We need a reconnaissance drone for regional fire and rescue services: a fixed-wing aircraft that takes off and lands vertically. Crews work from forest clearings and farm tracks, so there's no runway, and they want to stay over a fire or a search area for two hours. Cruise should be 70 km/h or better on no more than 700 W, from 44 V packs that our chargers already serve. Take-off mass has to stay under 25 kg. Wing span can be 4.3 m at most, because of the crews' shelter. Packed, nothing may be longer than 1.9 m, and two people with hand tools should have it ready in 15 minutes.

The cameras are chosen: a thermal core (24 x 24 mm body, 35 mm lens, 56 mm long), a zoom camera (32 x 32 mm, 29 mm lens, 58 mm long) and a laser rangefinder (22 x 20 mm, 17 mm lens, 54 mm long). All three must look the same way, turn all the way round without unwinding, and tilt from 15° above the horizon to straight down. Keep them at least 50 mm off the ground when it's parked. Expect light rain, -10 to 40 °C, and landings that hit with three times the aircraft's weight. Whoever stands next to it with the batteries in must be certain that no motor can start.

We'll build about 60 a year. I'd like parts and labour under €25,000 each, cameras included. We're a small plastics and light-metal shop: we can't laminate composites, and 60 aircraft a year won't pay for steel moulds.

**Design reasoning**

**What the brief comes down to**

I design for 21 kg, or 206 N. The load cases are:
- Hover: 206 / 4 = 51.5 N per rotor, if there are four.
- Full thrust: 115 N on any one drive mounting, also on one alone.
- Landing: 3 x 206 = 618 N.
- Gust: three times the weight on the wing.

Positions below are x along the span, y aft from the wing's leading edge and z up from the ground.

**1. Hover on four rotors, cruise on a wing**

A pure multicopter loses on energy. A 610 mm rotor has 0.292 m² of disc, so 51.5 N takes 437 W ideally and about 730 W at 60% efficiency. With 80% in motor and controller, four draw 3.6 kW. Two hours of that is 7.3 kWh, or about 33 kg of the cells chosen here. Tilting rotors would save the fifth motor, but each would need a driven joint that carries full thrust. I keep four fixed lift rotors and add a pusher behind the pod.

**2. Boom positions set by blade clearance**

Two booms stand at x ±600, with rotors at y -425 and 680. The front discs end 120 mm ahead of the wing, the rear ones start about 45 mm behind it, and the pusher's disc stays about 90 mm inside them. The tail bridges the booms, clear of the pusher.

Each lift drive leans 4° inboard. One newton more on each rotor of one diagonal and one less on each of the other gives 4 x sin 4° x 0.55 m = 0.15 N m of yaw, in addition to rotor torque. Flexing of wing and booms takes some of it back.

**3. Wing area from the cruise speed**

Span is 3.9 m and area about 1.12 m². At 22 m/s the lift coefficient is 206 / (296 Pa x 1.12) = 0.62, and at 70 km/h 206 / (232 Pa x 1.12) = 0.79, while such a section stalls at about 1.2.

**4. Bought carbon tubes carry the loads, formed plastic gives the shape**

Laminated shells would be lighter, but we can't make them, and buying them in works against the €25,000. So the outer shells are vacuum-formed ASA on cheap tools: 1.4 mm on the pod, 1.1 mm on the booms, and 0.8 mm on the wing, where poured foam supports it. Stock tubes do the structural work:
- Outer spar, 24 x 20 mm: an outer panel at 3 g lifts 193 N, 600 mm out. That is 116 N m / 703 mm³ = 165 MPa.
- Tip spar, 14 x 12 mm: where the outer spar ends, 81 N x 0.3 m = 24 N m, or 196 MPa.
- Main spar, 28 x 24 mm: beside the pod the same gust gives 193 N x 1.18 m + 105 N x 0.29 m = 258 N m, or 260 MPa if this tube carries it all and the weight of wing and booms gives no relief. It is the most stressed tube, so each one is loaded to these 258 N m before it is built in.
- Boom tube, 22 x 18 mm: 115 N x 520 mm = 60 N m, or 104 MPa.
- Torque tube, 32 x 30 mm: one rotor alone twists the wing by about 64 N m, or 44 MPa in shear. 12 mm end ribs pass it on.

The maker's permitted stress for each tube has yet to be set against these.

ASA moves far more with temperature than carbon: 1,237 mm over 30 K is about 3.5 mm. Each outer spar is therefore bonded at one rib, and the other ribs slide on it. The aileron hinge pins have about 4 mm of end play.

**5. Drives and what they must give**

| Axis | Needed | Rated |
|---|---|---|
| Lift rotor, hover | 730 W at about 3,600 rpm: 1.9 N m | 2.4 N m |
| Pusher, cruise | 17 N drag, 540 W at about 5,200 rpm: 1.0 N m | 1.6 N m |
| Aileron | 11.7 N at 27.5 mm: 0.32 N m | 1 N m |
| Ruddervator | half of that: 0.16 N m | 1 N m |
| Camera pan | 0.003 kg m² at 20 rad/s²: 0.06 N m | 0.15 N m |
| Camera tilt | inertia and 1 mm imbalance: about 0.04 N m | 0.08 N m |

The pusher figure assumes a lift-to-drag ratio of 12 and a propeller efficiency of 70%. Rotors and pusher are direct drive, and their motors' own bearings take the thrust. The servos work the surfaces through equal 18 mm arms.

**6. A 135 mm ball round three cameras**

The cameras share one aluminium bench. Side by side, the thermal lens reaches 35.5 mm from the centre plane and the trunnion boss starts at 36.5 mm, which settles the ball's 92 mm width. A slip ring in the hollow pan shaft allows endless turning. The tilt range is +20° to -110°. The rear shell is aluminium, so that its posts lead heat from the bench to outside air; the front shell is printed nylon.

**7. Legs that keep the ball clear**

Two raked struts and a rear bow leave 62 mm under the ball. The rear feet take about 75% of a landing, or 233 N each. On the bow that is 233 x 117 mm / 136 mm³ = 200 MPa, and 400 MPa if one foot takes it all. 6061 would yield there, so the bow is 7075, which yields at about 500 MPa. Its bolt holes leave 27 mm of width, or 102 mm³: 267 MPa on two feet, but up to 535 MPa on one, so it must be wider there unless a closer sum clears it. A front strut that takes all 618 N sees 618 x 93 mm / 654 mm³ = 88 MPa, and 6061 yields at 276 MPa.

**8. Batteries and the motors' "off"**

Two packs in series hold 2 x 21.6 V x 40 Ah = 1,728 Wh. Two contactors stand in series, since one alone could weld shut unseen. A pull-pin switch opens the circuit of both coils and cuts all five motors, while the avionics stay on. With the pin out, the autopilot closes the contactors only on a command given once everyone is clear of the rotors, and opens them on landing. Before each start it closes each one alone: a speed controller that wakes shows that the other has welded, and the start is refused. The canopy is slotted, so the pin stays in while packs and canopy are fitted.

**9. Joints for the field**

Booms slide on the centre wing's spars and the outer wings follow. One screw per side locks a wing and traps its boom. Power and signals cross in plugs that mate as the parts slide together. Looms keep to the pod's sides, clear of the packs' way out.

**Making**
- Thirteen pod, wing and boom shells, of eleven kinds: vacuum-formed ASA, trimmed and painted. Each splits on a plane that leaves no undercut.
- Chin, fins, control surfaces, hatches and brackets: sintered nylon, since their hollows and bosses would need costly moulds.
- Frames and most ribs and formers: laser-cut birch plywood.
- Flat metal parts: laser-cut, mostly from aluminium, and bent where needed.
- Saddles, clamps and yoke arms: milled. Shafts, housings and adapters: turned.
- Bought: carbon tubes, motors, controllers, rotors, servos, packs, avionics, bearings, plugs and foam.

**Assembly and service**
1. Build the ball from the bench outwards.
2. Bolt the rear bow to the hull, bond in the frames with their equipment, then add chin, front struts, ball, deck and pusher propeller.
3. Thread ribs on the spars, bond the lower skins, pour the cores and close the upper skins.
4. Pin and bond the boom fittings, close the shells and fit the drives.
5. In the field: bolt on the centre wing, slide on booms and outer wings, add the tail, insert the pin, then fit packs, canopy and rotors.

Lift drives come out through hatches. The deck lifts off, once the wing is removed, to reach the power boards.

**Check against the brief**

| Target | Verdict |
|---|---|
| Vertical take-off | To be tested; thrust reserve needs a test stand |
| Under 25 kg | 21 kg estimated; skins and foam could bring it near 24 kg. To be weighed |
| Span up to 4.3 m | Met, 3.9 m |
| Packed length up to 1.9 m | Met, 1.65 m for a boom with its rotors off |
| 70 km/h on 700 W | To be tested. By calculation 70 km/h takes about 600 W for the pusher and 48 W for electronics; 79 km/h takes about 720 W, slightly over, and at 24 kg even 70 km/h would take 600 x 24 / 21 + 48 = 734 W, so above (700 - 48) x 21 / 600 = 22.8 kg it must be lightened |
| Two hours | To be tested. At 79 km/h nominal capacity covers it with about 5 minutes of hover and no reserve, so the autopilot is set to hold 70 km/h, where 1,728 - 1,296 - 300 = 132 Wh is left at 21 kg. At 24 kg 1,728 - 2 x 734 = 260 Wh would not cover that hover, so the weighed mass decides. At -10 °C cells can lose more than the 8% left, so warmed or larger packs must be worked out |
| 44 V packs for the present chargers | Missed: two packs in series give 43.2 V, but each alone is 21.6 V, so the chargers may not serve them singly. A lead to join them in series for charging isn't in the model yet; it must be added and tried on the chargers |
| Ready in 15 minutes | To be tested |
| Camera movement | Met: endless pan, +20° to -110° against +15° to -90°, with all three cameras facing one way on one bench |
| Clear view all round | Missed: the front legs stand 44 mm beside the ball and cut into side and downward views, the rear bow into the view aft and the booms into raised side views, and the pod hides part of the level view aft and of the raised view ahead. Will the crews fly round to see past, or shall we price folding front legs, which would clear only what those legs hide? |
| 50 mm under the cameras | Met, 62 mm |
| 3 g landing | Struts hold by calculation, and so does the bow on two feet; on one foot it isn't shown at its bolt holes. Bonded joints to be tested |
| Rain, -10 to 40 °C | To be tested. Rain can fall through the hatch slots on to the lift controllers, which must be sealed. The centre wing's skin has the least margin against buckling when hot, and its stress in full sun has to be worked out |
| Motors held off | Met with the pin in: a welded contactor, a stuck switch or a false command alone still leaves a contactor open. Missed with the pin out, before the start and after landing: only the autopilot then holds both contactors open, and one fault in it could start a motor beside whoever handles the pin. The second contactor needs a command that doesn't come from the autopilot and can't drop out in flight, which has to be worked out |
| €25,000 | Not costed, so parts and hours must be priced before release; formed shells, stock tubes and laser-cut frames serve it |

Still open: losing one lift motor in hover loses the aircraft. The autopilot holds each hover inside a circle cleared of people, whose radius has to be worked out from hover height, wind and the way the aircraft falls; doubled drives would add 1.6 kg and could pass 25 kg. Shall we price them all the same? The pusher's tips pass 41 mm above the ground, so it starts only in the air. The rear feet are about 320 mm apart under a 3.9 m wing, so the aircraft needs holding in a crosswind, and nobody may stand there once the motors are live: missed. A leg under each boom must replace those hands. How far it has to spring must be worked out from wind and landing, since a stiff one that takes a 3 g landing alone would bend the main spar beside the pod with 618 N x 0.545 m = 337 N m, against 258 N m in the gust.

The model that follows has neither these legs nor the second contactor's own command, and can't be released without them.

design.py (build123d, millimetres) builds the pieces and their assembly, and ends with product, the parts list, where each made piece names the folder of its shop programs. Its other words: bodies: what moves as one, the first standing still; joins: how the copies of a body hold; joints: a tree, each at 0 in the pose drawn; loops: pins that close a linkage; cables: drawn only; order: each copy with the way it comes from, and how far; show: about six seconds of the product at work; yearly: how many are made in a year; spec: the ratings, loads, sizes and flows of such a product; drives: what moves each axis; tools: tool points with their payload; balances: it walks, flies, swims or balances. Part 1 of 5:

FILE: design.py
"""Twin-boom VTOL reconnaissance drone: pod, high wing, four lift rotors, pusher, bridge tail and a pan and tilt camera ball."""

import math
from bisect import bisect
from functools import cache

from build123d import *


# x runs along the span (+x is port), y aft from the wing's leading edge, z up from the ground.
BOND = 0.15  # glue line
RIM_GAP = 0.08  # each formed half ends this far from its parting plane
DRAFT = 3
SKIRT = 6  # the forming tools run on this far past the parting plane
SIDES = (1, -1)  # port, starboard
CLEAR = {2.2: 2.6, 2.5: 2.9, 3: 3.4, 4: 4.5, 5: 5.5}  # clearance holes, ISO 273 medium
COUNTERSINK, M3_DEPTH, SEAT_PLAY, LEAD_IN = 6.8, 9, 0.1, 0.5  # for ISO 10642 M3; of blind holes; of bonded round seats; chamfer of bores
PLY = 3  # birch plywood of ribs, formers and shelves
SEAM_TAPE, TAPE_GAP = 0.25, 0.1  # glass tape inside the seams of wing and booms, and the resin under it

# Pod: y, half width, height of the crown, depth of the belly, fullness of the crown, sharpness of the chine
POD_HEIGHT, POD_PITCH = 226, 1.5
POD_ROWS = [
    (-616, 9, 9, 9, 2, 0), (-596, 36, 31, 21, 2.1, 0.3), (-560, 61, 55, 34, 2.2, 0.7), (-500, 83, 80, 47, 2.3, 1),
    (-420, 99, 97, 61, 2.4, 1), (-330, 108, 104, 73, 2.5, 1), (-190, 112, 103, 85, 2.9, 1), (0, 111, 97, 91, 4, 1),
    (170, 105, 87, 91, 3.8, 1), (330, 91, 67, 85, 2.8, 1), (420, 77, 62, 74, 2.3, 0.6), (490, 61, 59, 59, 2, 0), (510, 55, 58, 53, 2, 0)]
CHINE = [(1, 0), (0.998, 0.16), (0.99, 0.32), (0.95, 0.46), (0.87, 0.6), (0.77, 0.745), (0.675, 0.875), (0.56, 0.96), (0.39, 0.99), (0.2, 0.998), (0, 1)]
CANOPY_GAP = 0.5
POD_WALL = 1.4
NOSE_Y, NOSE_CAP_Y, CHIN_END, CANOPY_END, POD_END = -616, -609, -323, -20, 490

# Wing: NACA 3413 with a blunt trailing edge
WING_HEIGHT, INCIDENCE = 322, 4
THICKNESS, CAMBER, CAMBER_AT, EDGE_HALF = 0.13, 0.03, 0.4, 1.3
WING_WALL = 0.8
NOSE_TAPE_END, RIB_NOSE, RIB_END, EDGE_STRIP = 8, 9, 0.92, 10  # the seam tape's and the ribs' reach behind the leading edge, the ribs' share of the chord, the trailing strip's width
CENTRE_END, OUTER_START, OUTER_END, HALF_SPAN = 557, 643, 1880, 1950
ROOT_CHORD, TIP_CHORD, TIP_SWEEP = 330, 215, 22

MAIN_SPAR, REAR_SPAR, TIP_SPAR = (95, 9.5), (200, 10.5), (70, 6.5)  # aft of the leading edge and above the chord
MAIN_SPAR_D, OUTER_SPAR_D, TIP_SPAR_D = 28, 24, 14  # stock carbon tubes
REAR_SPAR_D, REAR_SPAR_WALL, JOINER_D = 15.875, 1.5, 12.7  # 5/8 inch tube and 1/2 inch bar
TORQUE_TUBE, TORQUE_TUBE_D, TORQUE_TUBE_BORE = (130, 10), 32, 30  # takes the booms' pitching moments
SPAR_END = 641
OUTER_SPAR_X, TIP_SPAR_X, JOINER_X = (440, 1316), (1127, 1869), (505, 800)
LOCK_X, LOCK_PORT = 530, (26, 16)
CENTRE_RIB_X, END_RIB_X, END_RIB_THICK = 300, 544, 12
OUTER_RIBS, OUTER_RIB_THICK = (644, 790, 930, 1130, 1310, 1683, 1861), (6, *[PLY] * 6)
ROOT_RIB_X, ROOT_RIB_WIDTH, ROOT_RIB_TAIL, ROOT_LEG_D, WING_BOLT_SEAT = 55, 16, 258, 14, 78
SLEEVE_D, SLEEVE_FLANGE, SLEEVE_SPIGOT, BOLT_WELL_D, BOLT_BUNG = 9, (12, 2), 2, 12.2, (5.7, 3)  # round the wing bolts; the bung's depth under the skin, and its thickness
BEARER_SEAT_D = 9.525  # in which a sleeve's spigot stands
HARNESS_AT, HARNESS_HOLE = (168, 12), (68, 40)
# The cores are hollow ahead of, between and behind the spars. Each channel is so narrow that the skin over it does not buckle
CORE_COVER, CHANNEL_R, KEY_HOLE = 4.5, 3, (0.68, 8)  # foam under the skin; the hole that keys it to a rib: share of the chord, diameter
CENTRE_CHANNELS = ((16, 44), (50, 76), (152, 186), (233, 267))  # front and back
OUTER_CHANNELS = (((16, 58), (36, 58)), ((112, 148), (111, 131)), ((154, 189), (137, 161)))  # the same at the root and at the tip
TIP_LEAD_AT, TIP_LEAD_HOLE, SOCKET_POCKET = (147, 7), 9, 45
TIP_SPIGOT, TIP_SCREW_Y, RECEIVER_AT, RECEIVER_SIZE = 12, (55, 150), (1893, 100, -1.5), (46, 46, 15)
PLUG_SIZE, PLUG_CORNER, PLUG_LENGTH, SOCKET_LENGTH, PLUG_LEAD_IN = (30, 14), 4, 14, 18, 1.2

# Control surfaces. In a hinge's frame x runs along the hinge, y aft and z up.
FLAP_LENGTH, FLAP_CHORD, FLAP_WALL, FLAP_SHAFT_D, HINGE_PLAY = 360, 55, 0.9, 6, 0.3
FLAP_END_RIB, FLAP_DOWEL_Y = 8, 24
FLAP_SHAFT_SHORT = 2.5  # the carbon hinge pins are cut so much short, since wing and fin shrink round them in frost
AILERON_SHORT = 2  # each half is so much short at its end hinge, since nylon outgrows the wing in heat; the middle hinge locates the aileron
AILERON_X, AILERON_Z, AILERON_R, AILERON_TRAIL = 940, 4.5, 8.3, 4.7
HINGE_WIDTH, HINGE_PITCH, HINGE_START, HINGE_TENON = 4, 365.5, 0.5, 8
AILERON_LENGTH = 2 * HINGE_PITCH + 2 * HINGE_START + HINGE_WIDTH
SHROUD_EDGE, WEB_FACE = -4, -11
AILERON_DROOP = (12, 4)
AILERON_THROW, RUDDER_THROW = 20, 25
AILERON_HORN, AILERON_SERVO_TILT = 95, 2.9
HORN_ARM, HORN_THICK, HORN_SLOT = 18, 3.04, (6, 18, 3)
LINK_LENGTH, LINK_THICK, LINK_PIN_D, LINK_SHOULDER = 62, 1.52, 4, 2
SERVO_SIZE, SERVO_CENTRE, SERVO_LUG_PITCH = (32, 35.5, 15), (22, -70), 43  # 15 mm wing servo
SERVO_COVER, SERVO_COVER_CENTRE, SERVO_COVER_THICK, SERVO_COVER_PITCH = (60, 68), (17, -70), 1.21, (51, 59)
SERVO_WINDOW, SERVO_SEAT = (44, 52), -7.5

# Booms: y, half width, top, bottom, fullness of the top, fullness of the bottom
BOOM_X = 600
BOOM_ROWS = [
    (-499, 4, 330, 321, 2, 2), (-488, 17, 338, 309, 2.6, 2.6), (-462, 36, 347, 293, 4, 4.5), (-425, 45, 350, 285, 5, 7), (-378, 40, 347, 282, 4.5, 8),
    (-300, 28, 340, 281, 4, 7), (-200, 20, 335, 281, 3.5, 6), (-100, 27, 339, 277, 3.5, 6), (10, 41.5, 352, 271, 4, 7), (120, 42.5, 357, 267, 5, 8),
    (250, 42.5, 345, 267, 5, 8), (335, 38, 332, 269, 4, 7), (470, 21, 330, 273, 3.5, 6), (560, 28, 339, 273, 4, 6), (640, 40, 347, 271, 4.5, 7),
    (690, 44, 350, 270, 5, 7), (740, 37, 345, 272, 4, 5), (840, 22, 328, 278, 3, 3.5), (950, 18, 320, 280, 2.5, 2.5), (1100, 18, 316, 280, 2, 2), (1120, 18, 316, 280, 2, 2)]
BOOM_LEAN = 0.12  # the sides lean in toward the flat bottom
BOOM_WALL = 1.1
BOOM_END = 1100
BOOM_TAPE_WIDTH, BOOM_TAPES = 16, {"Front crown": (-275, 530), "Rear crown": (722, 1075), "Front keel": (-295, 574), "Rear keel": (626, 1075)}
LIGHT_HOLE_D, LIGHT_SIZE = 5, (11, 3)  # position light, outboard of each front motor
TUBE_D, TUBE_BORE, TUBE_Z, TUBE_Y = 22, 18, 298, (-388, 1125)  # stock carbon tube
FORMERS, FORMER_THICK = ((-200, 321, 14), (470, 318.5, 13), (900, 315, 6.5)), 9  # y, height and size of the cable hole
SADDLE_WIDTH, SADDLE_WALL, SADDLE_BOTTOM, SADDLE_LAND, SADDLE_SLOT = 32, 3.5, 284, 10, 1
TUBE_PIN, PLUG_PIN_LENGTH, PIN_PLAY = (3, 32), 20, 0.1  # dowels across the boom tube, which place and clock its fittings
CARRIER_HALF, CARRIER_WALL, CARRIER_HUB = 40, 2, 16  # holds a boom's two plugs
SOCKET_FORMER_R, SOCKET_FORMER_Y = 16.4, (1080, 1099.8)
VENTS, VENT_SIZE = (-322, 600), (44, 30)
ACCESS_D = 7
HATCH_D, HATCH_SIZE, HATCH_WALL, HATCH_RIM, HATCH_GAP = 72, (43, 143), 1.5, 6, 1  # over each lift drive
HATCH_SCREW_X, HATCH_SCREW_Y, HATCH_SEAT = 12.5, (35.5, 134.5), 4
HATCH_MOUTH_D, HATCH_SLOT, HATCH_SLOT_PITCH = 60, (64, 7), 10  # cooling air for motor and controller

# Lift drives
MOTOR_Y = (-425, 680)  # the rear pair
CANT = 4  # each lift drive leans inboard, so that its side force adds to its torque in yaw
CLAMP_AT, CLAMP_SIZE, CLAMP_SCREW_X = (44, 126), (34, 12, 26), 13.5
MOTOR_PLATE_THICK, MOTOR_PLATE_D, MOTOR_PLATE_END = 4.76, 46, 140
MOTOR_D, MOTOR_HEIGHT, MOTOR_BASE, MOTOR_PCD, ADAPTER_PCD = 62, 28, 6, 30, 16
ESC_SIZE, ESC_HOLES = (34, 66, 16), ((13, -25), (-13, 25))
ADAPTER_D, ADAPTER_HEIGHT, ADAPTER_FLOOR, ADAPTER_PILOT, ADAPTER_COUNTERBORE, ADAPTER_EDGE = 24, 25, 4, 6, 6, 0.3
KNOB_LOCK_Z, KNOB_LOCK_LENGTH = 18, 8
DRIVE_PIN_D, DRIVE_PIN_LENGTH, DRIVE_PIN_DEPTH = 3, 12, 7
ROTOR_HUB_D, ROTOR_HUB_HEIGHT = 30, 8
ROTOR_BLADE = [  # radius, chord, pitch angle, thickness, trailing offset
    (10, 22, 4, 6.5, 0), (32, 25, 17, 5.5, 1), (62, 44, 20, 5, 5), (100, 58, 17, 4.6, 7), (150, 56, 12.5, 4, 6), (205, 46, 9.5, 3.2, 4), (260, 33, 7.5, 2.4, 3), (292, 23, 6.5, 1.8, 3), (305, 10, 6, 1.2, 5)]
KNOB_D, KNOB_HEIGHT, KNOB_NECK_D, KNOB_STUD, KNOB_THREAD = 20, 15, 9, 20, 6
KNOB_SOCKET, KNOB_PILOT = (4.05, 4), (4, 5)  # for a 4 mm key, ISO 2936: across flats and deep, and the hole drilled for it

# Tail. In a fin's frame x runs down the fin from the corner.
TAIL_X, TAIL_Y, TAIL_Z, CORNER_R = 176, 1134, 632, 40
FIN_CHORD, FIN_THICKNESS, FIN_WALL = 190, 0.125, 0.9
FIN_START, FIN_SPIGOT, FIN_LEAD_Y = 118, (10, 62, 120), 50
FIN_SPAR_Y, FIN_SPAR_D, FIN_SLEEVE_D, FIN_SPAR_X, TOP_SPAR_LENGTH = 21, 10, 14.5, (20, 548), 310
FIN_WEB_Y, FIN_DOWEL_Y, FIN_DOWEL = 124, 150, (5, 24)
RUDDER_START, RUDDER_R, RUDDER_HORN, RUDDER_SERVO_TILT = 135, 7.4, 330, 2
RUDDER_SHAFT_X, RUDDER_STOP_SEAT = (122, 523), 6.5  # the hinge pin, and the seat of the screw that keeps it in
CONE = [(1100.3, 18), (1180, 17), (1270, 10.5), (1326, 2.5)]  # y, radius
TAIL_PLUG_IN, TAIL_PLUG_OUT, TAIL_PLUG_BORE, TAIL_SCREW_SEAT, TAIL_LEAD_R, TAIL_PIN_IN = 30, 24, 11, 14, 13, 12
LEAD_PLUG, LEAD_SOCKET, LEAD_PLUG_IN = (8, 2.6, 14), (10.5, 3.8, 17), 7  # three-way servo connector

# Inside the pod
FRAME_THICK = 4
GEAR_FRAME_Y, CRADLE_Y, FRONT_FRAME_Y, REAR_FRAME_Y, FIREWALL_Y = -320, -186, 49, 259, 466  # their aft faces
FRAME_TOP, BEARER, BEARER_LENGTH, BEARER_SCREWS = 58, 12.7, 136, (-35, 0, 35)
PACK_SIZE, PACK_Y, PACK_TOP = (136, 196, 76), (-99, 97), 19.2  # 6S9P of 21700 cells; they bring the centre of gravity to y 115, 13 ahead of the rotors' centre
PACK_SOCKET_AT, STRAP_WIDTH, STRAP_THICK = (12, 9), 20, 1.2  # behind a pack's front face and above its top
TRAY_THICK, TRAY_WIDTH, TRAY_LIP, TRAY_START, TRAY_STOP_WIDTH, BEND_R = 1.21, 140, 18, -235, 120, 1.5
RETAINER_WIDTH, RETAINER_FOOT, RETAINER_LIP, RETAINER_SCREW, RETAINER_SLOT = 90, 26, 10, (30, 16), 8
SHELF_Z, SHELF_WIDTH, TENON, TENON_X = 21, 184, 24, 50
LINER_THICK, LINER_Y = 0.8, (50, 206)
SHELF_UNITS = {"Autopilot": (-56, 112), "Contactor": (52, 84), "Main fuse": (82, 99), "Fuse box": (0, 103), "Avionics fuse": (82, 156)}
SECOND_CONTACTOR = (52, 133)  # in series with the first, in case one welds shut
EARED = {"Contactor": ((34, 40, 23), (8, 24)), "Main fuse": ((20, 54, 16), (5.5, 31)), "Fuse box": ((60, 54, 18), (10.5, 31))}  # size, and the place of one of two ears
EAR_D, EAR_THICK, PLINTH, SHELF_NOTCH = 8, 2.5, 4.5, (-83, 200, 42)
SHELF_WINDOW, SHELF_WINDOWS = (38, 44), ((-51, 190), (53, 190))
ROOT_SOCKET_AT = (21, 171, 63)  # the faces at which the wing's plugs meet their sockets
BUS_SIZE, BUS_Y, BUS_TERMINALS, BUS_FIXING, BUS_HEIGHT = (82, 14, 2.28), 228, {-35: 90, -21: 180, 7: 0, 21: 180}, (-8, 34), 9  # the minus bar; each terminal's x and its lug's turn
BOARD_TERMINALS, BOARD_LUG = (21, -21), (0.8, 3.4, 13)  # the terminals that also take a power board's minus lead; its lug's thickness, barrel and reach
NOSE_ANTENNA_AT = (28, -545, -16)
RADIO_Z, COMPUTER_Z, UNIT_SCREW_X, FINDER_Y, FINDER_D = 0, 34, 25, -275, 20
DECK_PLATE_Z, DECK_PLATE_THICK, DECK_PLATE_WIDTHS, DECK_PLATE_STEP, DECK_TENON = -25, 1.52, (154, 76), 370, 50
POWER_BOARD, POWER_BOARD_AT, POWER_BOARD_PITCH, PUSHER_ESC_AT = (72, 100), (38, 316), (62, 90), (-5, 400)
POWER_PLUGS = {"Battery": (8, -41), "Autopilot": (-30, -25), "Aileron": (-30, -4), "Ruddervator": (-30, 13), "Equipment": (-12, 43.5), "Coil": (12, 43.5)}  # on each power board
BOARD_THICK, STANDOFF, STANDOFF_HOLE = 1.6, 8, 4.2

# Pod fittings
CANOPY_SCREWS, CANOPY_SCREW_Z, RAIL_Y = (-535, -205, -40), 11, (-305, 18)
DECK_SCREWS, CHIN_FLANGE = (5, 454), 3
HOOP_LAP, HOOP_THICK, HOOP_FOOT = (6, 9), 1.8, 20  # under the joint of canopy and deck
DRAINS, CHIN_DRAIN, DRAIN_D = (-60, 57, 350), -330, 4
INLETS, INLET_PITCH, INLET_SLOT, INLET_Z = 6, 9, (28, 6), -28  # cooling air enters by the back of the ball's well and leaves by the firewall; the pitch in degrees
TAB_AT, TAB_SIZE = (-207, 38), (16, 6, 4)  # finger tabs that lift the canopy
PANEL_Y, PANEL_HEIGHT, PANEL_SCREW_Y = (-455, -365), 24, -355
SAFETY_Y, SAFETY_Z, SAFETY_SLOT, SWITCH_X, SWITCH_SIZE = -140, 33, 5.5, 101, (20, 24, 18)
SAFETY_PIN, SAFETY_HANDLE, STREAMER = (4, 32), (8, 12), (15, 108, 1)
EYE_D, EYE_AT, SPLIT_RING = 3, 6, (14, 1)
PITOT_D, PITOT_LENGTH, PITOT_INSIDE, PITOT_BUSH, PITOT_CAP = 8, 108, 30, (18, 8, 12, 16), (15, 20)
AIR_SENSOR_AT = (0, -552, -16)

# Landing gear
STRUT_AT, STRUT_RAKE, STRUT_WIDTH, STRUT_THICK, STRUT_HEAD, STRUT_BOLT_PITCH = (-344, -20), 27, 25, 6.35, 17, 18
BEAM_SIZE, STRUT_BOLT_DEPTH, FOOT_R = (222, 12.7, 31.75), 14, 15.5
BOW_Y, BOW_TOP, BOW_WIDTH, BOW_THICK, BOW_FLAT, BOW_RADII, BOW_ANGLE, BOW_TOE = 295, 143, 36, 4.76, 54, (52, 40), 95, 26
BOW_BOLTS, BOW_BLOCK_TOP, PAD_SIZE = (60, 18), 165, (20, 3)

# Pusher
FIREWALL_THICK, PUSHER_D, PUSHER_LENGTH, PUSHER_PCD = 3.04, 60, 56, 20
PUSHER_LEAD_X, PUSHER_BUSH = 38, (22, 19)
COLLAR_WIDTH, COLLAR_WALL, COLLAR_FLANGE, COLLAR_SCREW_R, COLLAR_ANGLES = 30, 2, 8, 53, (195, 245, 295, 345)
STAY_X, STAY_D, STAY_THREAD = 15, 6.35, 12
RING_D, RING_LENGTH, RING_POST_R = 124, 22, 44
YOKE_SIZE, YOKE_PIVOT, YOKE_SLOT, YOKE_WAIST, PUSHER_PILOT, BLADE_BOLT_HOLE = (124, 18, 30), 52, 12, 12, 8, 5.1
PUSHER_ANGLE = 9
PUSHER_BLADE = [  # from the pivot: radius, chord, pitch angle, thickness, trailing offset
    (7, 11, 0, 10, 0), (13, 11.4, 0, 10, 0), (24, 26, 30, 7, 0), (50, 34, 31, 4.6, 0), (90, 30, 24, 3.4, 0), (125, 22, 20, 2.4, 1), (142, 14, 18, 1.6, 2), (147, 6, 17, 1, 3)]

# Camera ball. In its frame the origin is the ball's centre.
BALL_AT, BALL_R, BALL_WALL, BALL_HALF, BALL_SPLIT, WELL_D = (-455, -84), 67.5, 2, 46, 22, 140
WINDOWS = {"Thermal": (18, 11, 44), "Zoom": (-18, -11, 39), "Laser": (-18, 25, 26)}  # x, z, diameter
WINDOW_THICK, WINDOW_SINK = 2, 1
PURGE_PORTS = ((-5, -55), (14, -61))  # x, z
RIM_SCREWS = ((41.5, -12), (41.5, -44))  # x, z
SPLIT_FLANGE, GASKET, GASKET_GAP = (4.5, 2.5), 1.5, 1.2  # width and thickness of the flange under the gasket; the gasket free and squeezed
TRUNNION_RING, TRUNNION_BOSS = (14, 1.5), 6.5  # O-ring under each trunnion
REAR_WALL, REAR_FLOOR_R, REAR_POST_D, REAR_COUNTERBORE = 1.5, 4, 9.5, 6.5  # of the rear shell
REAR_HOLLOW = (55, 47)  # its reach above and below the tilt axis; the metal that stays brings the ball's centre of gravity on to that axis
TILT_RANGE, TILT_OVERRUN = (-110, 20), 3  # the stops lie so many degrees past each end
TILT_STOP_R, TILT_STOP = 42, (2.5, 2.5)  # a rib on each side of the ball, whose ends meet the yoke arm: its radius, width and height
WELL_TOP, WELL_LIP, APRON_THICK, APRON_GRIP = 82, 4, 0.5, 0.4  # a rubber apron shuts the well above the yoke; its hole is so much under size
BENCH_Y, BENCH_THICK, BENCH_POSTS, CAP_SCREW_SEAT = 14, 2.28, (56, 84), 25
TRUNNION_FLANGE, TRUNNION_PCD, TRUNNION_BORE, TRUNNION_END = (36, 3), 27, 8, 59.5
TILT_BEARING, PAN_BEARING, SHAFT_PRESS, RING_PLAY = (15, 24, 5), (25, 37, 7), 0.01, 0.03  # 6802 and 6805 on m5 shafts, bonded into their housings
ARM_X, ARM_STEPS, ARM_BOSS_D, ARM_SHOULDER_D, ARM_NECK, ARM_TOP, ARM_SCREW_Y = 47, (4, 8, 13), 41, 21.5, 24, 70, 7
TILT_MOTOR, TILT_MOTOR_X = (35, 25, 6), 53.5  # outside, air gap, length
CHEEK_SCREWS, CHEEK_SCREW_X = ((-34, 25), (34, 25), (-18, -30), (18, -30)), 53.5
YOKE_DISC, PAN_FLANGE, PAN_PILOT, PAN_PCD, PAN_BORE = (132, 3.42), (44, 4), 18, 36, 14
PAN_BEARINGS_Z, PAN_MOTOR, PAN_MOTOR_Z, PAN_NUT_Z, PAN_THREAD, PAN_TOP = (79, 89), (52, 37, 8), 98, 108, 24, 116
HOUSING_D, HOUSING_PCD = (44, 58, 70), 63
MOUNT_THICK, DAMPER_PITCH, DAMPER = 3.04, (104, 124), (10, 10)
SLIP_RING, SLIP_RING_PCD, BALL_BOARD, BALL_SOCKETS = (12.5, 16), 19, 72, 31

# ---------------------------------------------------------------- frames and sizes that follow from the above
POD = Pos(0, 0, POD_HEIGHT) * Rot(POD_PITCH, 0, 0)
WING = Pos(0, 0, WING_HEIGHT) * Rot(-INCIDENCE, 0, 0)
BALL = POD * Pos(0, *BALL_AT)
STRUT = Pos((POD * Pos(0, *STRUT_AT)).position) * Rot(-STRUT_RAKE, 0, 0)
STRUT_LENGTH = (STRUT.position.Z - FOOT_R) / math.cos(math.radians(STRUT_RAKE))
TRAILING_SWEEP = math.degrees(math.atan2(ROOT_CHORD - TIP_CHORD - TIP_SWEEP, OUTER_END - OUTER_START))
FIN_SLOPE, FIN_END = math.degrees(math.atan2(TAIL_Z - TUBE_Z, BOOM_X - TAIL_X)), math.hypot(TAIL_Z - TUBE_Z, BOOM_X - TAIL_X)
PACK_Z = PACK_TOP - PACK_SIZE[2]
TRAY_END = PACK_Y[1] + PACK_SIZE[1] / 2 - BEND_R
MOTOR_PLATE_Z = TUBE_Z + CLAMP_SIZE[2] / 2
MOTOR_Z = MOTOR_PLATE_Z + MOTOR_PLATE_THICK
BEARER_Y = (FRONT_FRAME_Y + BEARER / 2, REAR_FRAME_Y - FRAME_THICK - BEARER / 2)
STAY_Z, STAY_LENGTH = FRAME_TOP - BEARER / 2, FIREWALL_Y - FIREWALL_THICK - REAR_FRAME_Y
PAN_FLANGE_Z = ARM_TOP + YOKE_DISC[1]
BOW_LEG = (BOW_TOP - PAD_SIZE[1] - BOW_THICK - (sum(BOW_RADII) + BOW_THICK) * (1 - math.cos(math.radians(BOW_ANGLE)))) / math.sin(math.radians(BOW_ANGLE))
BOW_FOOT_X = BOW_FLAT + (sum(BOW_RADII) + BOW_THICK) * math.sin(math.radians(BOW_ANGLE)) + BOW_LEG * math.cos(math.radians(BOW_ANGLE))


# ---------------------------------------------------------------- lofted skins
def table(rows, y, blunt=40):
    """The row at y, on curves that pass through the given rows without overshoot and close round at the nose."""
    along = lambda v: math.sqrt(max(v - rows[0][0] + 1.5, 0) * (v - rows[0][0] + 2 * blunt))
    us = [along(r[0]) for r in rows]
    k = min(max(bisect(us, along(y)) - 1, 0), len(rows) - 2)
    rate = lambda j, i: (rows[j + 1][i] - rows[j][i]) / (us[j + 1] - us[j])

    def slope(j, i):
        p, q = rate(max(j - 1, 0), i), rate(min(j, len(rows) - 2), i)
        return 2 * p * q / (p + q) if p * q > 0 else 0

    h = us[k + 1] - us[k]
    t = (along(y) - us[k]) / h
    return [(1 + 2 * t) * (1 - t) ** 2 * rows[k][i] + t * (1 - t) ** 2 * h * slope(k, i) + t * t * (3 - 2 * t) * rows[k + 1][i] + t * t * (t - 1) * h * slope(k + 1, i) for i in range(1, len(rows[0]))]


def stations(start, end, count, blunt=40):
    """Places for loft sections, closer together at the nose."""
    last = math.sqrt((end - start) * (end - start + 2 * blunt))
    return [start - blunt + math.hypot(blunt, last * k / count) for k in range(count + 1)]


def quarter(fullness, count=10):
    """A quarter of a unit superellipse, from (1, 0) to (0, 1)."""
    turns = [math.pi / 2 * (k / count + 0.04 * math.sin(2 * math.pi * k / count)) for k in range(count + 1)]
    return [(math.cos(t) / r, math.sin(t) / r) for t in turns for r in [(abs(math.cos(t)) ** fullness + math.sin(t) ** fullness) ** (1 / fullness)]]


def drafted(unit, half, high):
    """A half section from rim to rim: across, and away from the parting plane."""
    side = [(u * (half - v * high * math.tan(math.radians(DRAFT))), v * high) for u, v in unit]
    return side + [(-u, v) for u, v in side[-2::-1]]


def crown(y):
    half, high, _, fullness, _ = table(POD_ROWS, y)
    return drafted(quarter(fullness), half, high)


def belly(y):
    half, _, deep, _, chine = table(POD_ROWS, y)
    return drafted([(u * f, v * f) for u, v in CHINE for f in [chine + (1 - chine) / math.hypot(u, v)]], half, deep)


def flank(y):
    half, top, bottom, round_top, round_bottom = table(BOOM_ROWS, y)
    lean, high = BOOM_LEAN * (round_bottom - 2) / 5, (top - bottom) / 2
    points = drafted(quarter(round_top), high, half)[:11] + drafted(quarter(round_bottom), high, half)[11:]
    return [(top - high + u, v * (1 - lean * (max(0.3 - u / high, 0) / 1.3) ** 1.5)) for u, v in points]


def inset(outline, y, wall):
    """The half section at y, a wall's thickness inside the skin."""
    if not wall:
        return outline(y)
    here, ahead, behind = outline(y), outline(y - 0.25), outline(y + 0.25)
    curve, points = Edge.make_spline([Vector(p) for p in here], parameters=list(range(len(here)))).geom_adaptor(), []
    for k, (u, v) in enumerate(here):
        way = Vector(curve.DN(k, 1)).normalized()
        slope = ((behind[k][1] - ahead[k][1]) * way.X - (behind[k][0] - ahead[k][0]) * way.Y) * 2
        points.append((u - way.Y * wall * math.hypot(1, slope), v and v + way.X * wall * math.hypot(1, slope)))
    return points


def closed(points, place, skirt):
    """A wire through a half section, shut along the parting plane or by a drafted skirt beyond it."""
    first, last = points[0], points[-1]
    flare = math.copysign(skirt * math.tan(math.radians(2 * DRAFT)), first[0] - last[0])
    corners = [last, *([(last[0] - flare, -skirt), (first[0] + flare, -skirt)] if skirt else []), first]
    arch = Edge.make_spline([place(*p) for p in points], parameters=list(range(len(points))))
    return Wire([arch, *(Edge.make_line(place(*a), place(*b)) for a, b in zip(corners, corners[1:]))])


@cache
def pod_half(side, wall=0):
    """The pod above (1) or below (-1) its seam; with a wall, the room inside."""
    outline = crown if side > 0 else belly
    ys = stations(NOSE_Y + 3 * wall, POD_ROWS[-1][0] - 1, 34)
    return Solid.make_loft([closed(inset(outline, y, wall), lambda u, v: Vector(u, y, side * v), SKIRT if wall else 0) for y in ys])


@cache
def boom_half(wall=0):
    """The half of a boom on the +x side of its centre plane; with a wall, the room inside."""
    ys = stations(BOOM_ROWS[0][0] + wall, BOOM_ROWS[-1][0] - 1, 64, 90)
    return Solid.make_loft([closed(inset(flank, y, wall), lambda u, v: Vector(v, y, u), SKIRT if wall else 0) for y in ys])


def planform(x):
    """Leading edge and chord of the wing at x."""
    share = max(x - OUTER_START, 0) / (OUTER_END - OUTER_START)
    return TIP_SWEEP * share, ROOT_CHORD + (TIP_CHORD - ROOT_CHORD) * share


def foil_height(share, chord, side, thickness=THICKNESS, camber=CAMBER):
    """The upper (1) or lower (-1) surface of a four-digit NACA section, at that share of its chord."""
    half = 5 * thickness * (0.2969 * math.sqrt(share) - 0.126 * share - 0.3516 * share**2 + 0.2843 * share**3 - 0.1036 * share**4)
    line = camber * (1 - ((share - CAMBER_AT) / (CAMBER_AT if share < CAMBER_AT else 1 - CAMBER_AT)) ** 2)
    return chord * (line + side * half) + side * EDGE_HALF * share


def foil(chord, side, wall=0, end=1, **section):
    """One surface from the leading edge aft to the share `end` of the chord, a wall's thickness inside the skin."""
    points = [(wall, 0)]
    for k in range(1, 19):
        share = end * (1 - math.cos(math.pi * k / 40)) / (1 - math.cos(math.pi * 18 / 40))
        z, before, after = (foil_height(share + d, chord, side, **section) for d in (0, -1e-4, 1e-4))
        angle = math.atan2(after - before, 2e-4 * chord)
        points.append((share * chord + side * wall * math.sin(angle), z - side * wall * math.cos(angle)))
    return points


@cache
def wing_half(side, x0, x1, wall=0):
    """The wing above (1) or below (-1) its chord plane; with a wall, the room inside, which runs on past the trailing edge."""
    wires = []
    for x in (x0, x1):
        share = (x - OUTER_START) / (OUTER_END - OUTER_START) * (x1 > OUTER_START)
        lead, chord = TIP_SWEEP * share, ROOT_CHORD + (TIP_CHORD - ROOT_CHORD) * share
        points = [(lead + y, side * z) for y, z in foil(chord, side, wall, 1 + 4 / chord)]
        wires.append(closed(points, lambda u, v: Vector(x, u, side * v), SKIRT if wall else SKIRT / 2))
    return Solid.make_loft(wires, ruled=True)


def fitted(outline, y0, y1, wall):
    """The half section that fits inside the skin all the way from y0 to y1."""
    first, second = inset(outline, y0, wall), inset(outline, y1, wall)
    middle = ((first[0][0] + first[-1][0]) / 2, 0)
    return [min(pair, key=lambda p: math.dist(p, middle)) for pair in zip(first, second)]


def smooth(points):
    return Edge.make_spline([Vector(p) for p in points], parameters=list(range(len(points))))


def on_curve(points, value, index):
    """The point on the first half of a section whose coordinate `index` has that value."""
    curve, low, high = smooth(points).geom_adaptor(), 0, len(points) // 2
    for _ in range(30):
        spot = curve.Value((low + high) / 2).Coord()
        low, high = ((low + high) / 2, high) if (spot[index] < value) == (index == 1) else (low, (low + high) / 2)
    return spot


def girth(y, z, wall=0):
    """Half the pod's width at y and z."""
    return on_curve(inset(crown if z >= 0 else belly, y, wall), abs(z), 1)[0]


def on_pod(y, z, side=1):
    """A place on the pod's skin, with z along its normal."""
    normal = Vector(side, (girth(y - 1, z) - girth(y + 1, z)) / 2, (girth(y, z - 1) - girth(y, z + 1)) / 2)
    return Location(Plane((side * girth(y, z), y, z), z_dir=normal))


def on_crown(y):
    """A place on the pod's top line, with z along its normal."""
    before, here, after = (table(POD_ROWS, y + step)[1] for step in (-1, 0, 1))
    return Location(Plane((0, y, here), z_dir=(0, (before - after) / 2, 1)))


def on_keel(y):
    """A place on the pod's bottom line."""
    return Pos(0, y, -table(POD_ROWS, y)[2])


def on_boom(y):
    """A place half way up a boom's +x side, with z along its normal."""
    (z0, x0), (z, x), (z1, x1) = (smooth(flank(y)).geom_adaptor().Value(k).Coord()[:2] for k in (9.9, 10, 10.1))
    return Location(Plane((x, y, z), z_dir=(1, 0, (x0 - x1) / (z1 - z0))))


def under_wing(x, y):
    """A place on the lower surface of an outer wing, with z along its normal."""
    def height(x, y):
        lead, chord = planform(abs(x))
        return foil_height((y - lead) / chord, chord, -1)

    return Location(Plane((x, y, height(x, y)), z_dir=(height(x + 0.5, y) - height(x - 0.5, y), height(x, y + 0.5) - height(x, y - 0.5), -1)))


def liner(y0, y1, heights, wall, thick):
    """A strip that lies against the inside of the pod's port wall."""
    wires, count = [], max(round((y1 - y0) / 25), 2)
    for y in (y0 + (y1 - y0) * k / count for k in range(count + 1)):
        outside = [(girth(y, z, wall), y, z) for z in heights]
        wires.append(Wire.make_polygon(outside + [(x - thick, y, z) for x, y, z in outside[::-1]]))
    return Solid.make_loft(wires)


def frame_face(y, thick):
    """The room in the pod for a frame whose aft face is at y."""
    upper, lower = (fitted(outline, y - thick, y, POD_WALL + BOND / 2) for outline in (crown, belly))
    rim = min(upper[0][0], lower[0][0])
    return Face(Wire([smooth([(rim, 0), *((u, side * v) for u, v in half[1:-1]), (-rim, 0)]) for side, half in zip(SIDES, (upper, lower))]))


def foil_face(lead, chord, wall=0, end=1, **section):
    """A whole aerofoil section, cut off square at the share `end` of its chord."""
    upper, lower = ([(lead + y, z) for y, z in foil(chord, side, wall, end, **section)] for side in SIDES)
    return Face(Wire([smooth(upper), Edge.make_line(upper[-1], lower[-1]), smooth(lower)]))


def blade(rows, hand=1):
    """A twisted propeller blade along x; it bites the air with its +y edge if hand is 1."""
    wires = []
    for radius, chord, pitch, thick, trail in rows:
        turns = [2 * math.pi * k / 14 for k in range(14)]
        taper = min(0.55, 1 - thick / chord)
        points = [(chord / 2 * math.cos(t) - trail, thick / 2 * math.sin(t) * (1 + taper * math.cos(t))) for t in turns]
        c, s = math.cos(math.radians(pitch)), math.sin(math.radians(pitch))
        wires.append(Wire([Edge.make_spline([Vector(radius, hand * (u * c - v * s), u * s + v * c) for u, v in points], periodic=True, parameters=list(range(15)))]))
    return Solid.make_loft(wires)


# ---------------------------------------------------------------- features
def block(xs, ys, zs, mode=Mode.ADD):
    """A box between two values of x, y and z."""
    with Locations((sum(xs) / 2, sum(ys) / 2, sum(zs) / 2)):
        Box(*(abs(b - a) for a, b in (xs, ys, zs)), mode=mode)


def boss(place, d, z0, z1, mode=Mode.ADD):
    """A cylinder along the z axis of a place."""
    with Locations(place * Pos(0, 0, (z0 + z1) / 2)):
        Cylinder(d / 2, abs(z1 - z0), mode=mode)


def bore(place, d, z0, z1):
    boss(place, d, z0, z1, Mode.SUBTRACT)


def lead_in(place, d):
    """The chamfer at the mouth of a bore; the place's z points out of it."""
    with Locations(place * Pos(0, 0, -LEAD_IN)):
        Cone(d / 2 - LEAD_IN, d / 2 + LEAD_IN, 2 * LEAD_IN, mode=Mode.SUBTRACT)


def turned(points):
    """A solid of revolution about z through (radius, z) corners."""
    with BuildPart() as part:
        with BuildSketch(Plane.XZ):
            Polygon(*points, align=None)
        revolve(axis=Axis.Z)
    return part.part


def other_hand(part):
    with BuildPart() as mirrored:
        add(part.mirror(Plane.YZ))
    return mirrored.part


def circle_of(d, count, start=45):
    return [(d / 2 * math.cos(a), d / 2 * math.sin(a)) for k in range(count) for a in [math.radians(start + 360 * k / count)]]


def corners(width, depth, x=0, y=0):
    return [(x + i * width / 2, y + j * depth / 2) for i in SIDES for j in SIDES]


def toward(way, x=0, y=0, z=0):
    """A place whose z axis points that way."""
    return Pos(x, y, z) * {"+X": Location(Plane.YZ), "-X": Rot(0, 0, 180) * Location(Plane.YZ), "+Y": Rot(-90, 0, 0), "-Y": Rot(90, 0, 0), "+Z": Pos(), "-Z": Rot(0, 180, 0)}[way]


def outboard(side, x, y=0, z=0):
    return toward("+X" if side > 0 else "-X", side * x, y, z)


def aileron_hinge(side):
    """The aileron's hinge frame, in the wing's frame."""
    return Pos(side * AILERON_X, sum(planform(AILERON_X)) - FLAP_CHORD, AILERON_Z) * Rot(0, 0, -side * TRAILING_SWEEP)


def aileron_servo(side):
    return aileron_hinge(side) * Pos(side * (HINGE_START + 1.5 * HINGE_PITCH + HINGE_WIDTH / 2 - FLAP_LENGTH / 2 + AILERON_HORN), 0, 0) * Rot(AILERON_SERVO_TILT, 0, 0)


def fin_frame(side):
    return Pos(side * TAIL_X, TAIL_Y, TAIL_Z) * Rot(0, side * FIN_SLOPE, 0)


def rudder_hinge(side):
    return fin_frame(side) * Pos(0, FIN_CHORD - FLAP_CHORD, 0)


def rudder_servo(side):
    return rudder_hinge(side) * Pos(side * (RUDDER_START + RUDDER_HORN), 0, 0) * Rot(RUDDER_SERVO_TILT, 0, 0)


def on_wing(y, z):
    """World y and z of a point of the wing's section."""
    return tuple((WING * Pos(0, y, z)).position)[1:]


def on_ball(x, z, radius):
    """A place at that radius on the ball's front, with z along the normal."""
    normal = Vector(x, -math.sqrt(radius**2 - x**2 - z**2), z)
    return Location(Plane(normal, x_dir=Vector(0, 0, 1).cross(normal), z_dir=normal))


def window_seat(name):
    x, z, d = WINDOWS[name]
    return on_ball(x, z, math.sqrt(BALL_R**2 - d**2 / 4) - WINDOW_SINK - WINDOW_THICK)


# ---------------------------------------------------------------- pod, in the pod's frame
def pod_shell(side, y0, y1):
    with BuildPart() as shell:
        add(pod_half(side))
        add(pod_half(side, POD_WALL), mode=Mode.SUBTRACT)
        block((-150, 150), (y0, y1), (side * RIM_GAP, side * 150), Mode.INTERSECT)
    return shell.part


BOW_BOLT_AT = [POD.inverse() * Pos(x, y, BOW_TOP) for x, y in corners(*BOW_BOLTS, y=BOW_Y)]
CANOPY_SCREW_AT = [on_pod(y, CANOPY_SCREW_Z, side) for y in CANOPY_SCREWS for side in SIDES] + [on_pod(PANEL_SCREW_Y, CANOPY_SCREW_Z)]
DECK_SCREW_AT = [on_pod(DECK_SCREWS[0], CANOPY_SCREW_Z, side) for side in SIDES] + [on_crown(DECK_SCREWS[1])]
FINDER_AT = on_keel(FINDER_Y)
INSERT_SINK = POD_WALL + 0.6  # the canopy's inserts lie this far under the skin


def make_hull():
    with BuildPart() as hull:
        add(pod_shell(-1, CHIN_END + BOND, POD_END))
        for place in BOW_BOLT_AT:
            bore(place, CLEAR[5], -5, 20)
        bore(FINDER_AT, FINDER_D + 0.5, -5, 10)  # rangefinder port
        for y in DRAINS:
            bore(on_keel(y), DRAIN_D, -5, 10)
    return hull.part


def safety_slot(grow=0):
    """From the safety pin down through the canopy's rim, in y and z."""
    with BuildSketch() as slot:
        with Locations((SAFETY_Y, 0)):
            SlotCenterToCenter(2 * SAFETY_Z, SAFETY_SLOT + 2 * grow, rotation=90)
    return slot.sketch


def make_canopy():
    """Lifts off and goes on with the safety pin in its switch."""
    slot = safety_slot()
    with BuildPart() as canopy:
        add(pod_shell(1, NOSE_CAP_Y + CANOPY_GAP, CANOPY_END))
        block((50, 150), PANEL_Y, (-1, PANEL_HEIGHT), Mode.SUBTRACT)
        for place in CANOPY_SCREW_AT:
            bore(place, CLEAR[3], -4, 2)
        extrude(Plane.YZ * slot, 150, dir=(1, 0, 0), mode=Mode.SUBTRACT)  # behind the streamer
    return canopy.part


def make_canopy_tab():
    high, wide, thick = TAB_SIZE
    with BuildPart() as tab:
        with BuildSketch(Plane.XZ):
            Polygon((-high / 2, 0), (high / 2, 0), (high / 2, thick), (high / 2 - 3, thick), (-high / 2, 1), align=None)
        extrude(amount=wide / 2, both=True)
    return tab.part


def wing_seat():
    """The outline, seen from above, within which the deck would stand into the wing."""
    points = []
    for share in (0.002, 0.02, 0.06, 0.13, 0.25, 0.4, 0.55, 0.7, 0.82, 0.92, 0.98):
        _, y, z = (POD.inverse() * WING * Pos(0, share * ROOT_CHORD, foil_height(share, ROOT_CHORD, -1))).position
        points.append((girth(y, z - 1.2), y))
    return [(points[1][0], 0), *points[2:], (points[-1][0] - 4, ROOT_CHORD + 2)]


def wing_seat_face():
    with BuildSketch() as seat:
        port = wing_seat()
        Polygon(*port, *[(-x, y) for x, y in port[::-1]], align=None)
        fillet(seat.vertices().group_by(Axis.Y)[0] + seat.vertices().group_by(Axis.Y)[-1], 6)
    return seat.sketch


def make_deck():
    """Comes off after the wing, and lays open the power boards, the pusher's controller and its motor's screws."""
    with BuildPart() as deck:
        add(pod_shell(1, CANOPY_END + CANOPY_GAP, POD_END))
        extrude(wing_seat_face(), 150, dir=(0, 0, 1), mode=Mode.SUBTRACT)
        for place in DECK_SCREW_AT:
            bore(place, CLEAR[3], -4, 2)
    return deck.part


def make_deck_lug():
    """Bonded to the firewall for the deck's rear screw."""
    with BuildPart() as lug:
        block((-9, 9), (DECK_SCREWS[1] - 7, FIREWALL_Y - FIREWALL_THICK), (RING_POST_R + 5, 80))
        add(pod_half(1, POD_WALL + BOND), mode=Mode.INTERSECT)
        insert_hole(DECK_SCREW_AT[2])
    return lug.part


def make_deck_hoop():
    """Bonded under the deck's front edge; the canopy laps over it, and it leads rain down the sides."""
    with BuildPart() as hoop:
        add(pod_half(1, POD_WALL + BOND))
        add(pod_half(1, POD_WALL + BOND + HOOP_THICK), mode=Mode.SUBTRACT)
        block((-150, 150), (CANOPY_END - HOOP_LAP[0], CANOPY_END + HOOP_LAP[1]), (HOOP_FOOT, 150), Mode.INTERSECT)
    return hoop.part


def make_chin():
    """The nose's underside, printed with the ball's well and its air inlets, the damper posts, bosses for pitot and antenna, and a flange for the gear frame."""
    well, beam = Pos(0, BALL_AT[0], 0), POD.inverse() * STRUT
    post_top, rim = BALL_AT[1] + PAN_TOP - DAMPER[1], BALL_AT[1] + WELL_TOP
    posts = [Pos(x, y, 0) for x, y in corners(*DAMPER_PITCH, y=BALL_AT[0])]
    face = GEAR_FRAME_Y - FRAME_THICK - BOND
    opening = Face(closed([(0.9 * u, 0.86 * v) for u, v in belly(face)], lambda u, v: Vector(u, face, -v), SKIRT))
    with BuildPart() as fittings:
        block((-150, 150), (face - CHIN_FLANGE, face), (-100, 0))
        extrude(opening, CHIN_FLANGE, dir=(0, -1, 0), mode=Mode.SUBTRACT)
        boss(well, WELL_D + 3, -90, -24)
        boss(Pos(*NOSE_ANTENNA_AT), 14, -40, 0)
        block((-14, 14), (AIR_SENSOR_AT[1] - 14, AIR_SENSOR_AT[1] + 14), (-60, AIR_SENSOR_AT[2]))
        for post in posts:
            boss(post, 11, -90, 0)
        for side in SIDES:
            with Locations(beam * Pos(side * 100, 0, -2)):
                Box(30, BEAM_SIZE[1] + 6, BEAM_SIZE[2] + 2)
        add(pod_half(-1, POD_WALL / 2), mode=Mode.INTERSECT)
        block((-150, 150), (NOSE_Y, CHIN_END), (-RIM_GAP, 50), Mode.SUBTRACT)
    with BuildPart() as tip:
        for side in SIDES:
            add(pod_half(side))
        block((-50, 50), (NOSE_Y - 1, NOSE_CAP_Y), (-50, 50), Mode.INTERSECT)
    lug = liner(CANOPY_SCREWS[0] - 9, CANOPY_SCREWS[0] + 9, (-3, 0, 6, 12, 18), POD_WALL + 0.3, 7)
    lug_root = liner(CANOPY_SCREWS[0] - 9.5, CANOPY_SCREWS[0] + 9.5, (-14, -10, -5, -0.5), POD_WALL / 2, 8.5)
    with BuildPart() as chin:
        add(pod_shell(-1, NOSE_CAP_Y - 3, CHIN_END))
        add(tip.part)
        add(fittings.part)
        boss(toward("+Y"), PITOT_BUSH[2] + 5, NOSE_CAP_Y - 2, NOSE_Y + PITOT_BUSH[3] + 4)
        for piece in (lug, lug_root):
            add([piece, piece.mirror(Plane.YZ)])
        boss(well, WELL_D + 3, -25, rim)
        boss(well, WELL_D + 2 * WELL_LIP, rim - 1.5, rim)
        for post in posts:
            boss(post, 10, -5, post_top)
            bore(post, 4, post_top - 8, post_top)
        bore(well, WELL_D, -100, 0)
        for k in range(INLETS):
            with BuildSketch(Plane(well * Rot(0, 0, (k - (INLETS - 1) / 2) * INLET_PITCH) * toward("+Y", 0, WELL_D / 2, INLET_Z))):
                SlotOverall(*INLET_SLOT, rotation=90)
            extrude(amount=WELL_LIP, both=True, mode=Mode.SUBTRACT)
        bore(on_keel(CHIN_DRAIN), DRAIN_D, -5, 10)
        bore(toward("+Y"), PITOT_BUSH[2] + 0.2, NOSE_Y - 1, NOSE_Y + 30)
        with Locations(beam):
            Box(300, BEAM_SIZE[1] + 0.3, BEAM_SIZE[2] + 0.3, mode=Mode.SUBTRACT)
        for place in CANOPY_SCREW_AT[:2]:
            insert_hole(place)
    return chin.part


def insert_hole(place):
    """The hole for a heat-set insert behind a canopy screw."""
    bore(place, 4, -12, 1)


def canopy_rail():
    """A strip bonded inside the hull's rim, which locates canopy and deck and takes their screws."""
    with BuildPart() as rail:
        add(liner(*RAIL_Y, (-12, -6, 0, 6, 12, 18), POD_WALL + BOND, 3.2))
        for place in CANOPY_SCREW_AT[2:6:2] + DECK_SCREW_AT[:1]:
            boss(place, 10, -8, -POD_WALL - 1)
            insert_hole(place)
    return rail.part


def make_port_rail():
    with BuildPart() as rail:
        add(canopy_rail())
        seat = SAFETY_Z - SWITCH_SIZE[2] / 2
        span = (SAFETY_Y - SWITCH_SIZE[1] / 2, SAFETY_Y + SWITCH_SIZE[1] / 2)
        wall = girth(SAFETY_Y, 12, POD_WALL)
        block((SWITCH_X - 2, wall - 1.2), span, (4, 17))
        block((SWITCH_X - SWITCH_SIZE[0], SWITCH_X + 2), span, (15, seat))  # seat of the safety switch
        tongue = (SAFETY_Y - SAFETY_SLOT / 2 + 0.3, SAFETY_Y + SAFETY_SLOT / 2 - 0.3)
        add(liner(*tongue, (0.4, 8, 16, 23, SAFETY_Z - SAFETY_SLOT / 2), 0, 4))  # fills the canopy's slot under the pin
    return rail.part


def make_starboard_rail():
    return other_hand(canopy_rail())


def make_side_panel():
    """The flush panel in the canopy's port side, with a backing flange that takes a screw."""
    with BuildPart() as panel:
        add(liner(PANEL_Y[0] + 0.6, PANEL_Y[1] - 0.6, (0.5, 6, 12, 18, PANEL_HEIGHT - 0.6), 0, 2.6))
        add(liner(PANEL_Y[0] - 5, PANEL_SCREW_Y + 7, (2, 9, 16, 23, PANEL_HEIGHT + 5), POD_WALL + 0.2, 1.6))
        boss(CANOPY_SCREW_AT[-1], 10, -8, -POD_WALL - 1)
        insert_hole(CANOPY_SCREW_AT[-1])
    return panel.part

def mortises(z, thick, xs=(TENON_X, -TENON_X), width=TENON):
    return [Pos(x, z + thick / 2) * Face.make_rect(width + 0.2, thick + 0.2) for x in xs]


def make_gear_frame():
    outline = frame_face(GEAR_FRAME_Y, FRAME_THICK)
    with BuildPart() as frame:
        with BuildSketch():
            add(outline)
            with Locations((0, -46)):
                SlotOverall(116, 32, mode=Mode.SUBTRACT)
            with Locations((0, 74)):
                SlotOverall(96, 30, mode=Mode.SUBTRACT)
            with Locations((76, 22), (-76, 22)):
                Circle(14, mode=Mode.SUBTRACT)  # cable ways
            with Locations([(side * UNIT_SCREW_X, z) for side in SIDES for z in (RADIO_Z, COMPUTER_Z)]):
                Circle(CLEAR[3] / 2, mode=Mode.SUBTRACT)
        extrude(amount=FRAME_THICK)
    return frame.part


TRAY_BOTTOM = PACK_Z - TRAY_THICK


def pack_gate(top):
    """The opening through which the battery tray runs."""
    return Pos(0, (top + TRAY_BOTTOM - BOND) / 2) * Face.make_rect(TRAY_WIDTH + 2 * BOND, top - TRAY_BOTTOM + BOND)


def make_cradle():
    outline = frame_face(CRADLE_Y, FRAME_THICK)
    with BuildPart() as cradle:
        with BuildSketch():
            add(outline)
            with Locations((0, 86)):
                Rectangle(300, 200, mode=Mode.SUBTRACT)
            add(pack_gate(0), mode=Mode.SUBTRACT)
        extrude(amount=FRAME_THICK)
    return cradle.part


def wing_frame(y):
    outline = frame_face(y, FRAME_THICK)
    with BuildSketch() as frame:
        add(outline)
        with Locations((0, FRAME_TOP + 50)):
            Rectangle(300, 100, mode=Mode.SUBTRACT)
        add(mortises(SHELF_Z, PLY), mode=Mode.SUBTRACT)
        with Locations([(x, FRAME_TOP - BEARER / 2) for x in BEARER_SCREWS]):
            Circle(CLEAR[4] / 2, mode=Mode.SUBTRACT)
    return frame.sketch


def make_front_frame():
    outline = wing_frame(FRONT_FRAME_Y)
    with BuildPart() as frame:
        with BuildSketch():
            add(outline)
            add(pack_gate(SHELF_Z), mode=Mode.SUBTRACT)
            with Locations((0, 36)):
                SlotOverall(90, 12, mode=Mode.SUBTRACT)  # the safety switch's lead
            with Locations([(side * 86, z) for side in SIDES for z in (32, -5)]):
                Circle(9, mode=Mode.SUBTRACT)  # the packs' leads and the looms
        extrude(amount=FRAME_THICK)
    return frame.part


def make_rear_frame():
    outline = wing_frame(REAR_FRAME_Y)
    with BuildPart() as frame:
        with BuildSketch():
            add(outline)
            add(mortises(DECK_PLATE_Z, PLY, (0,), DECK_TENON), mode=Mode.SUBTRACT)
            with Locations((0, 36)):
                SlotOverall(130, 16, mode=Mode.SUBTRACT)  # cable way
            with Locations(STAY_SCREWS):
                Circle(CLEAR[3] / 2, mode=Mode.SUBTRACT)
            with Locations((0, -1), (0, -48)):
                SlotOverall(100, 26, mode=Mode.SUBTRACT)
        extrude(amount=FRAME_THICK)
    return frame.part


def make_wing_bearer():
    """A square bar across each wing frame, tapped for the wing bolts, with seats for their sleeves; the rear one takes the firewall's stays."""
    with BuildPart() as bearer:
        Box(BEARER_LENGTH, BEARER, BEARER)
        with Locations([(side * ROOT_RIB_X, 0, BEARER / 2) for side in SIDES]):
            CounterBoreHole(5 / 2, BEARER_SEAT_D / 2, SLEEVE_SPIGOT)
        with Locations([toward("+Y", x, BEARER / 2) for x in BEARER_SCREWS]):
            Hole(4 / 2)
        with Locations([toward("+Y", side * STAY_X, BEARER / 2) for side in SIDES]):
            Hole(CLEAR[3] / 2)
    return bearer.part


EARS = {name: [(side * x, side * y) for side in SIDES] for name, (_, (x, y)) in EARED.items()}
EARED_AT = {name: [SHELF_UNITS[name]] + [SECOND_CONTACTOR] * (name == "Contactor") for name in EARED}
SHELF_SCREWS = [(u + x, v + y) for name in EARED for u, v in EARED_AT[name] for x, y in EARS[name]]


def make_avionics_shelf():
    with BuildPart() as shelf:
        with BuildSketch():
            with Locations((0, (FRONT_FRAME_Y + REAR_FRAME_Y - FRAME_THICK) / 2)):
                Rectangle(SHELF_WIDTH, REAR_FRAME_Y - FRAME_THICK - FRONT_FRAME_Y)
                with GridLocations(2 * TENON_X, 0, 2, 1):
                    Rectangle(TENON, REAR_FRAME_Y - FRONT_FRAME_Y + FRAME_THICK)
            with Locations(SHELF_NOTCH[:2]):
                SlotOverall(SHELF_NOTCH[2], 10, rotation=90, mode=Mode.SUBTRACT)  # the packs' negative lead
            with Locations(SHELF_WINDOWS):
                RectangleRounded(*SHELF_WINDOW, 6, mode=Mode.SUBTRACT)
        extrude(amount=PLY)
    return shelf.part


POWER_BOARDS = [(side * POWER_BOARD_AT[0], POWER_BOARD_AT[1]) for side in SIDES]
POWER_BOARD_HOLES = [hole for x, y in POWER_BOARDS for hole in corners(*POWER_BOARD_PITCH, x, y)]
PUSHER_ESC_HOLES = [(PUSHER_ESC_AT[0] - y, PUSHER_ESC_AT[1] + x) for x, y in ESC_HOLES]


def make_power_plate():
    """Carries the two power boards and the pusher's controller, and spreads their heat."""
    with BuildPart() as plate:
        with BuildSketch():
            for width, end in zip(DECK_PLATE_WIDTHS, (DECK_PLATE_STEP, FIREWALL_Y - FIREWALL_THICK)):
                with Locations((0, (REAR_FRAME_Y + end) / 2)):
                    Rectangle(width, end - REAR_FRAME_Y)
            with Locations((0, (REAR_FRAME_Y - FRAME_THICK + FIREWALL_Y) / 2)):
                Rectangle(DECK_TENON, FIREWALL_Y - REAR_FRAME_Y + FRAME_THICK - 1)
            with Locations(POWER_BOARDS):
                RectangleRounded(52, 78, 10, mode=Mode.SUBTRACT)
            with Locations(POWER_BOARD_HOLES):
                Circle(STANDOFF_HOLE / 2, mode=Mode.SUBTRACT)
            with Locations(PUSHER_ESC_HOLES):
                Circle(CLEAR[3] / 2, mode=Mode.SUBTRACT)
        extrude(amount=DECK_PLATE_THICK)
    return plate.part


RING_POSTS = circle_of(2 * RING_POST_R, 3, 90)
COLLAR_SCREWS = [circle_of(2 * COLLAR_SCREW_R, 1, angle)[0] for angle in COLLAR_ANGLES]
STAY_SCREWS = [(side * STAY_X, STAY_Z) for side in SIDES]


def make_firewall():
    outline = frame_face(FIREWALL_Y, FIREWALL_THICK)
    with BuildPart() as wall:
        with BuildSketch():
            add(outline)
            Circle(6, mode=Mode.SUBTRACT)
            add(mortises(DECK_PLATE_Z, DECK_PLATE_THICK + 0.8, (0,), DECK_TENON), mode=Mode.SUBTRACT)
            with Locations(circle_of(MOTOR_PCD, 4)):
                Circle(CLEAR[4] / 2, mode=Mode.SUBTRACT)
            with Locations((32, 30), (-32, 30), (-43, 0), (0, -44)):
                Circle(9, mode=Mode.SUBTRACT)  # cooling air
            with Locations((PUSHER_LEAD_X, 0)):
                Circle(PUSHER_BUSH[0] / 2, mode=Mode.SUBTRACT)  # phase leads, outside the motor's base
            with Locations(COLLAR_SCREWS + STAY_SCREWS):
                Circle(CLEAR[3] / 2, mode=Mode.SUBTRACT)
            with Locations(RING_POSTS):
                Circle(3 / 2, mode=Mode.SUBTRACT)
        extrude(amount=FIREWALL_THICK)
    return wall.part


def make_firewall_collar():
    """A band bonded in the hull, with a flange to which the firewall is screwed."""
    face = FIREWALL_Y - FIREWALL_THICK
    with BuildPart() as room:
        add(pod_half(-1, POD_WALL + BOND + COLLAR_WALL))
        block((-100, 100), (face - COLLAR_FLANGE / 2, face), (-100, 10), Mode.SUBTRACT)
        boss(toward("+Y"), 2 * COLLAR_SCREW_R + 6, face - COLLAR_FLANGE, face)
        for x, z in COLLAR_SCREWS:
            bore(toward("+Y", x, face, z), 10, -COLLAR_FLANGE, 0)
    with BuildPart() as collar:
        add(pod_half(-1, POD_WALL + BOND))
        block((-100, 100), (face - COLLAR_WIDTH, face), (-100, -0.5), Mode.INTERSECT)
        add(room.part, mode=Mode.SUBTRACT)
        for x, z in COLLAR_SCREWS:
            bore(toward("+Y", x, face, z), 4, -COLLAR_FLANGE, 0)
    return collar.part


def make_firewall_stay():
    """Ties the top of the firewall to the rear wing bearer."""
    with BuildPart() as stay:
        Cylinder(STAY_D / 2, STAY_LENGTH, align=(Align.CENTER, Align.CENTER, Align.MIN))
        with Locations(toward("-Z"), Pos(0, 0, STAY_LENGTH)):
            Hole(3 / 2, STAY_THREAD)
    return stay.part


RETAINER_Y, RETAINER_HEIGHT = PACK_Y[0] - PACK_SIZE[1] / 2, PACK_SIZE[2] + 0.2
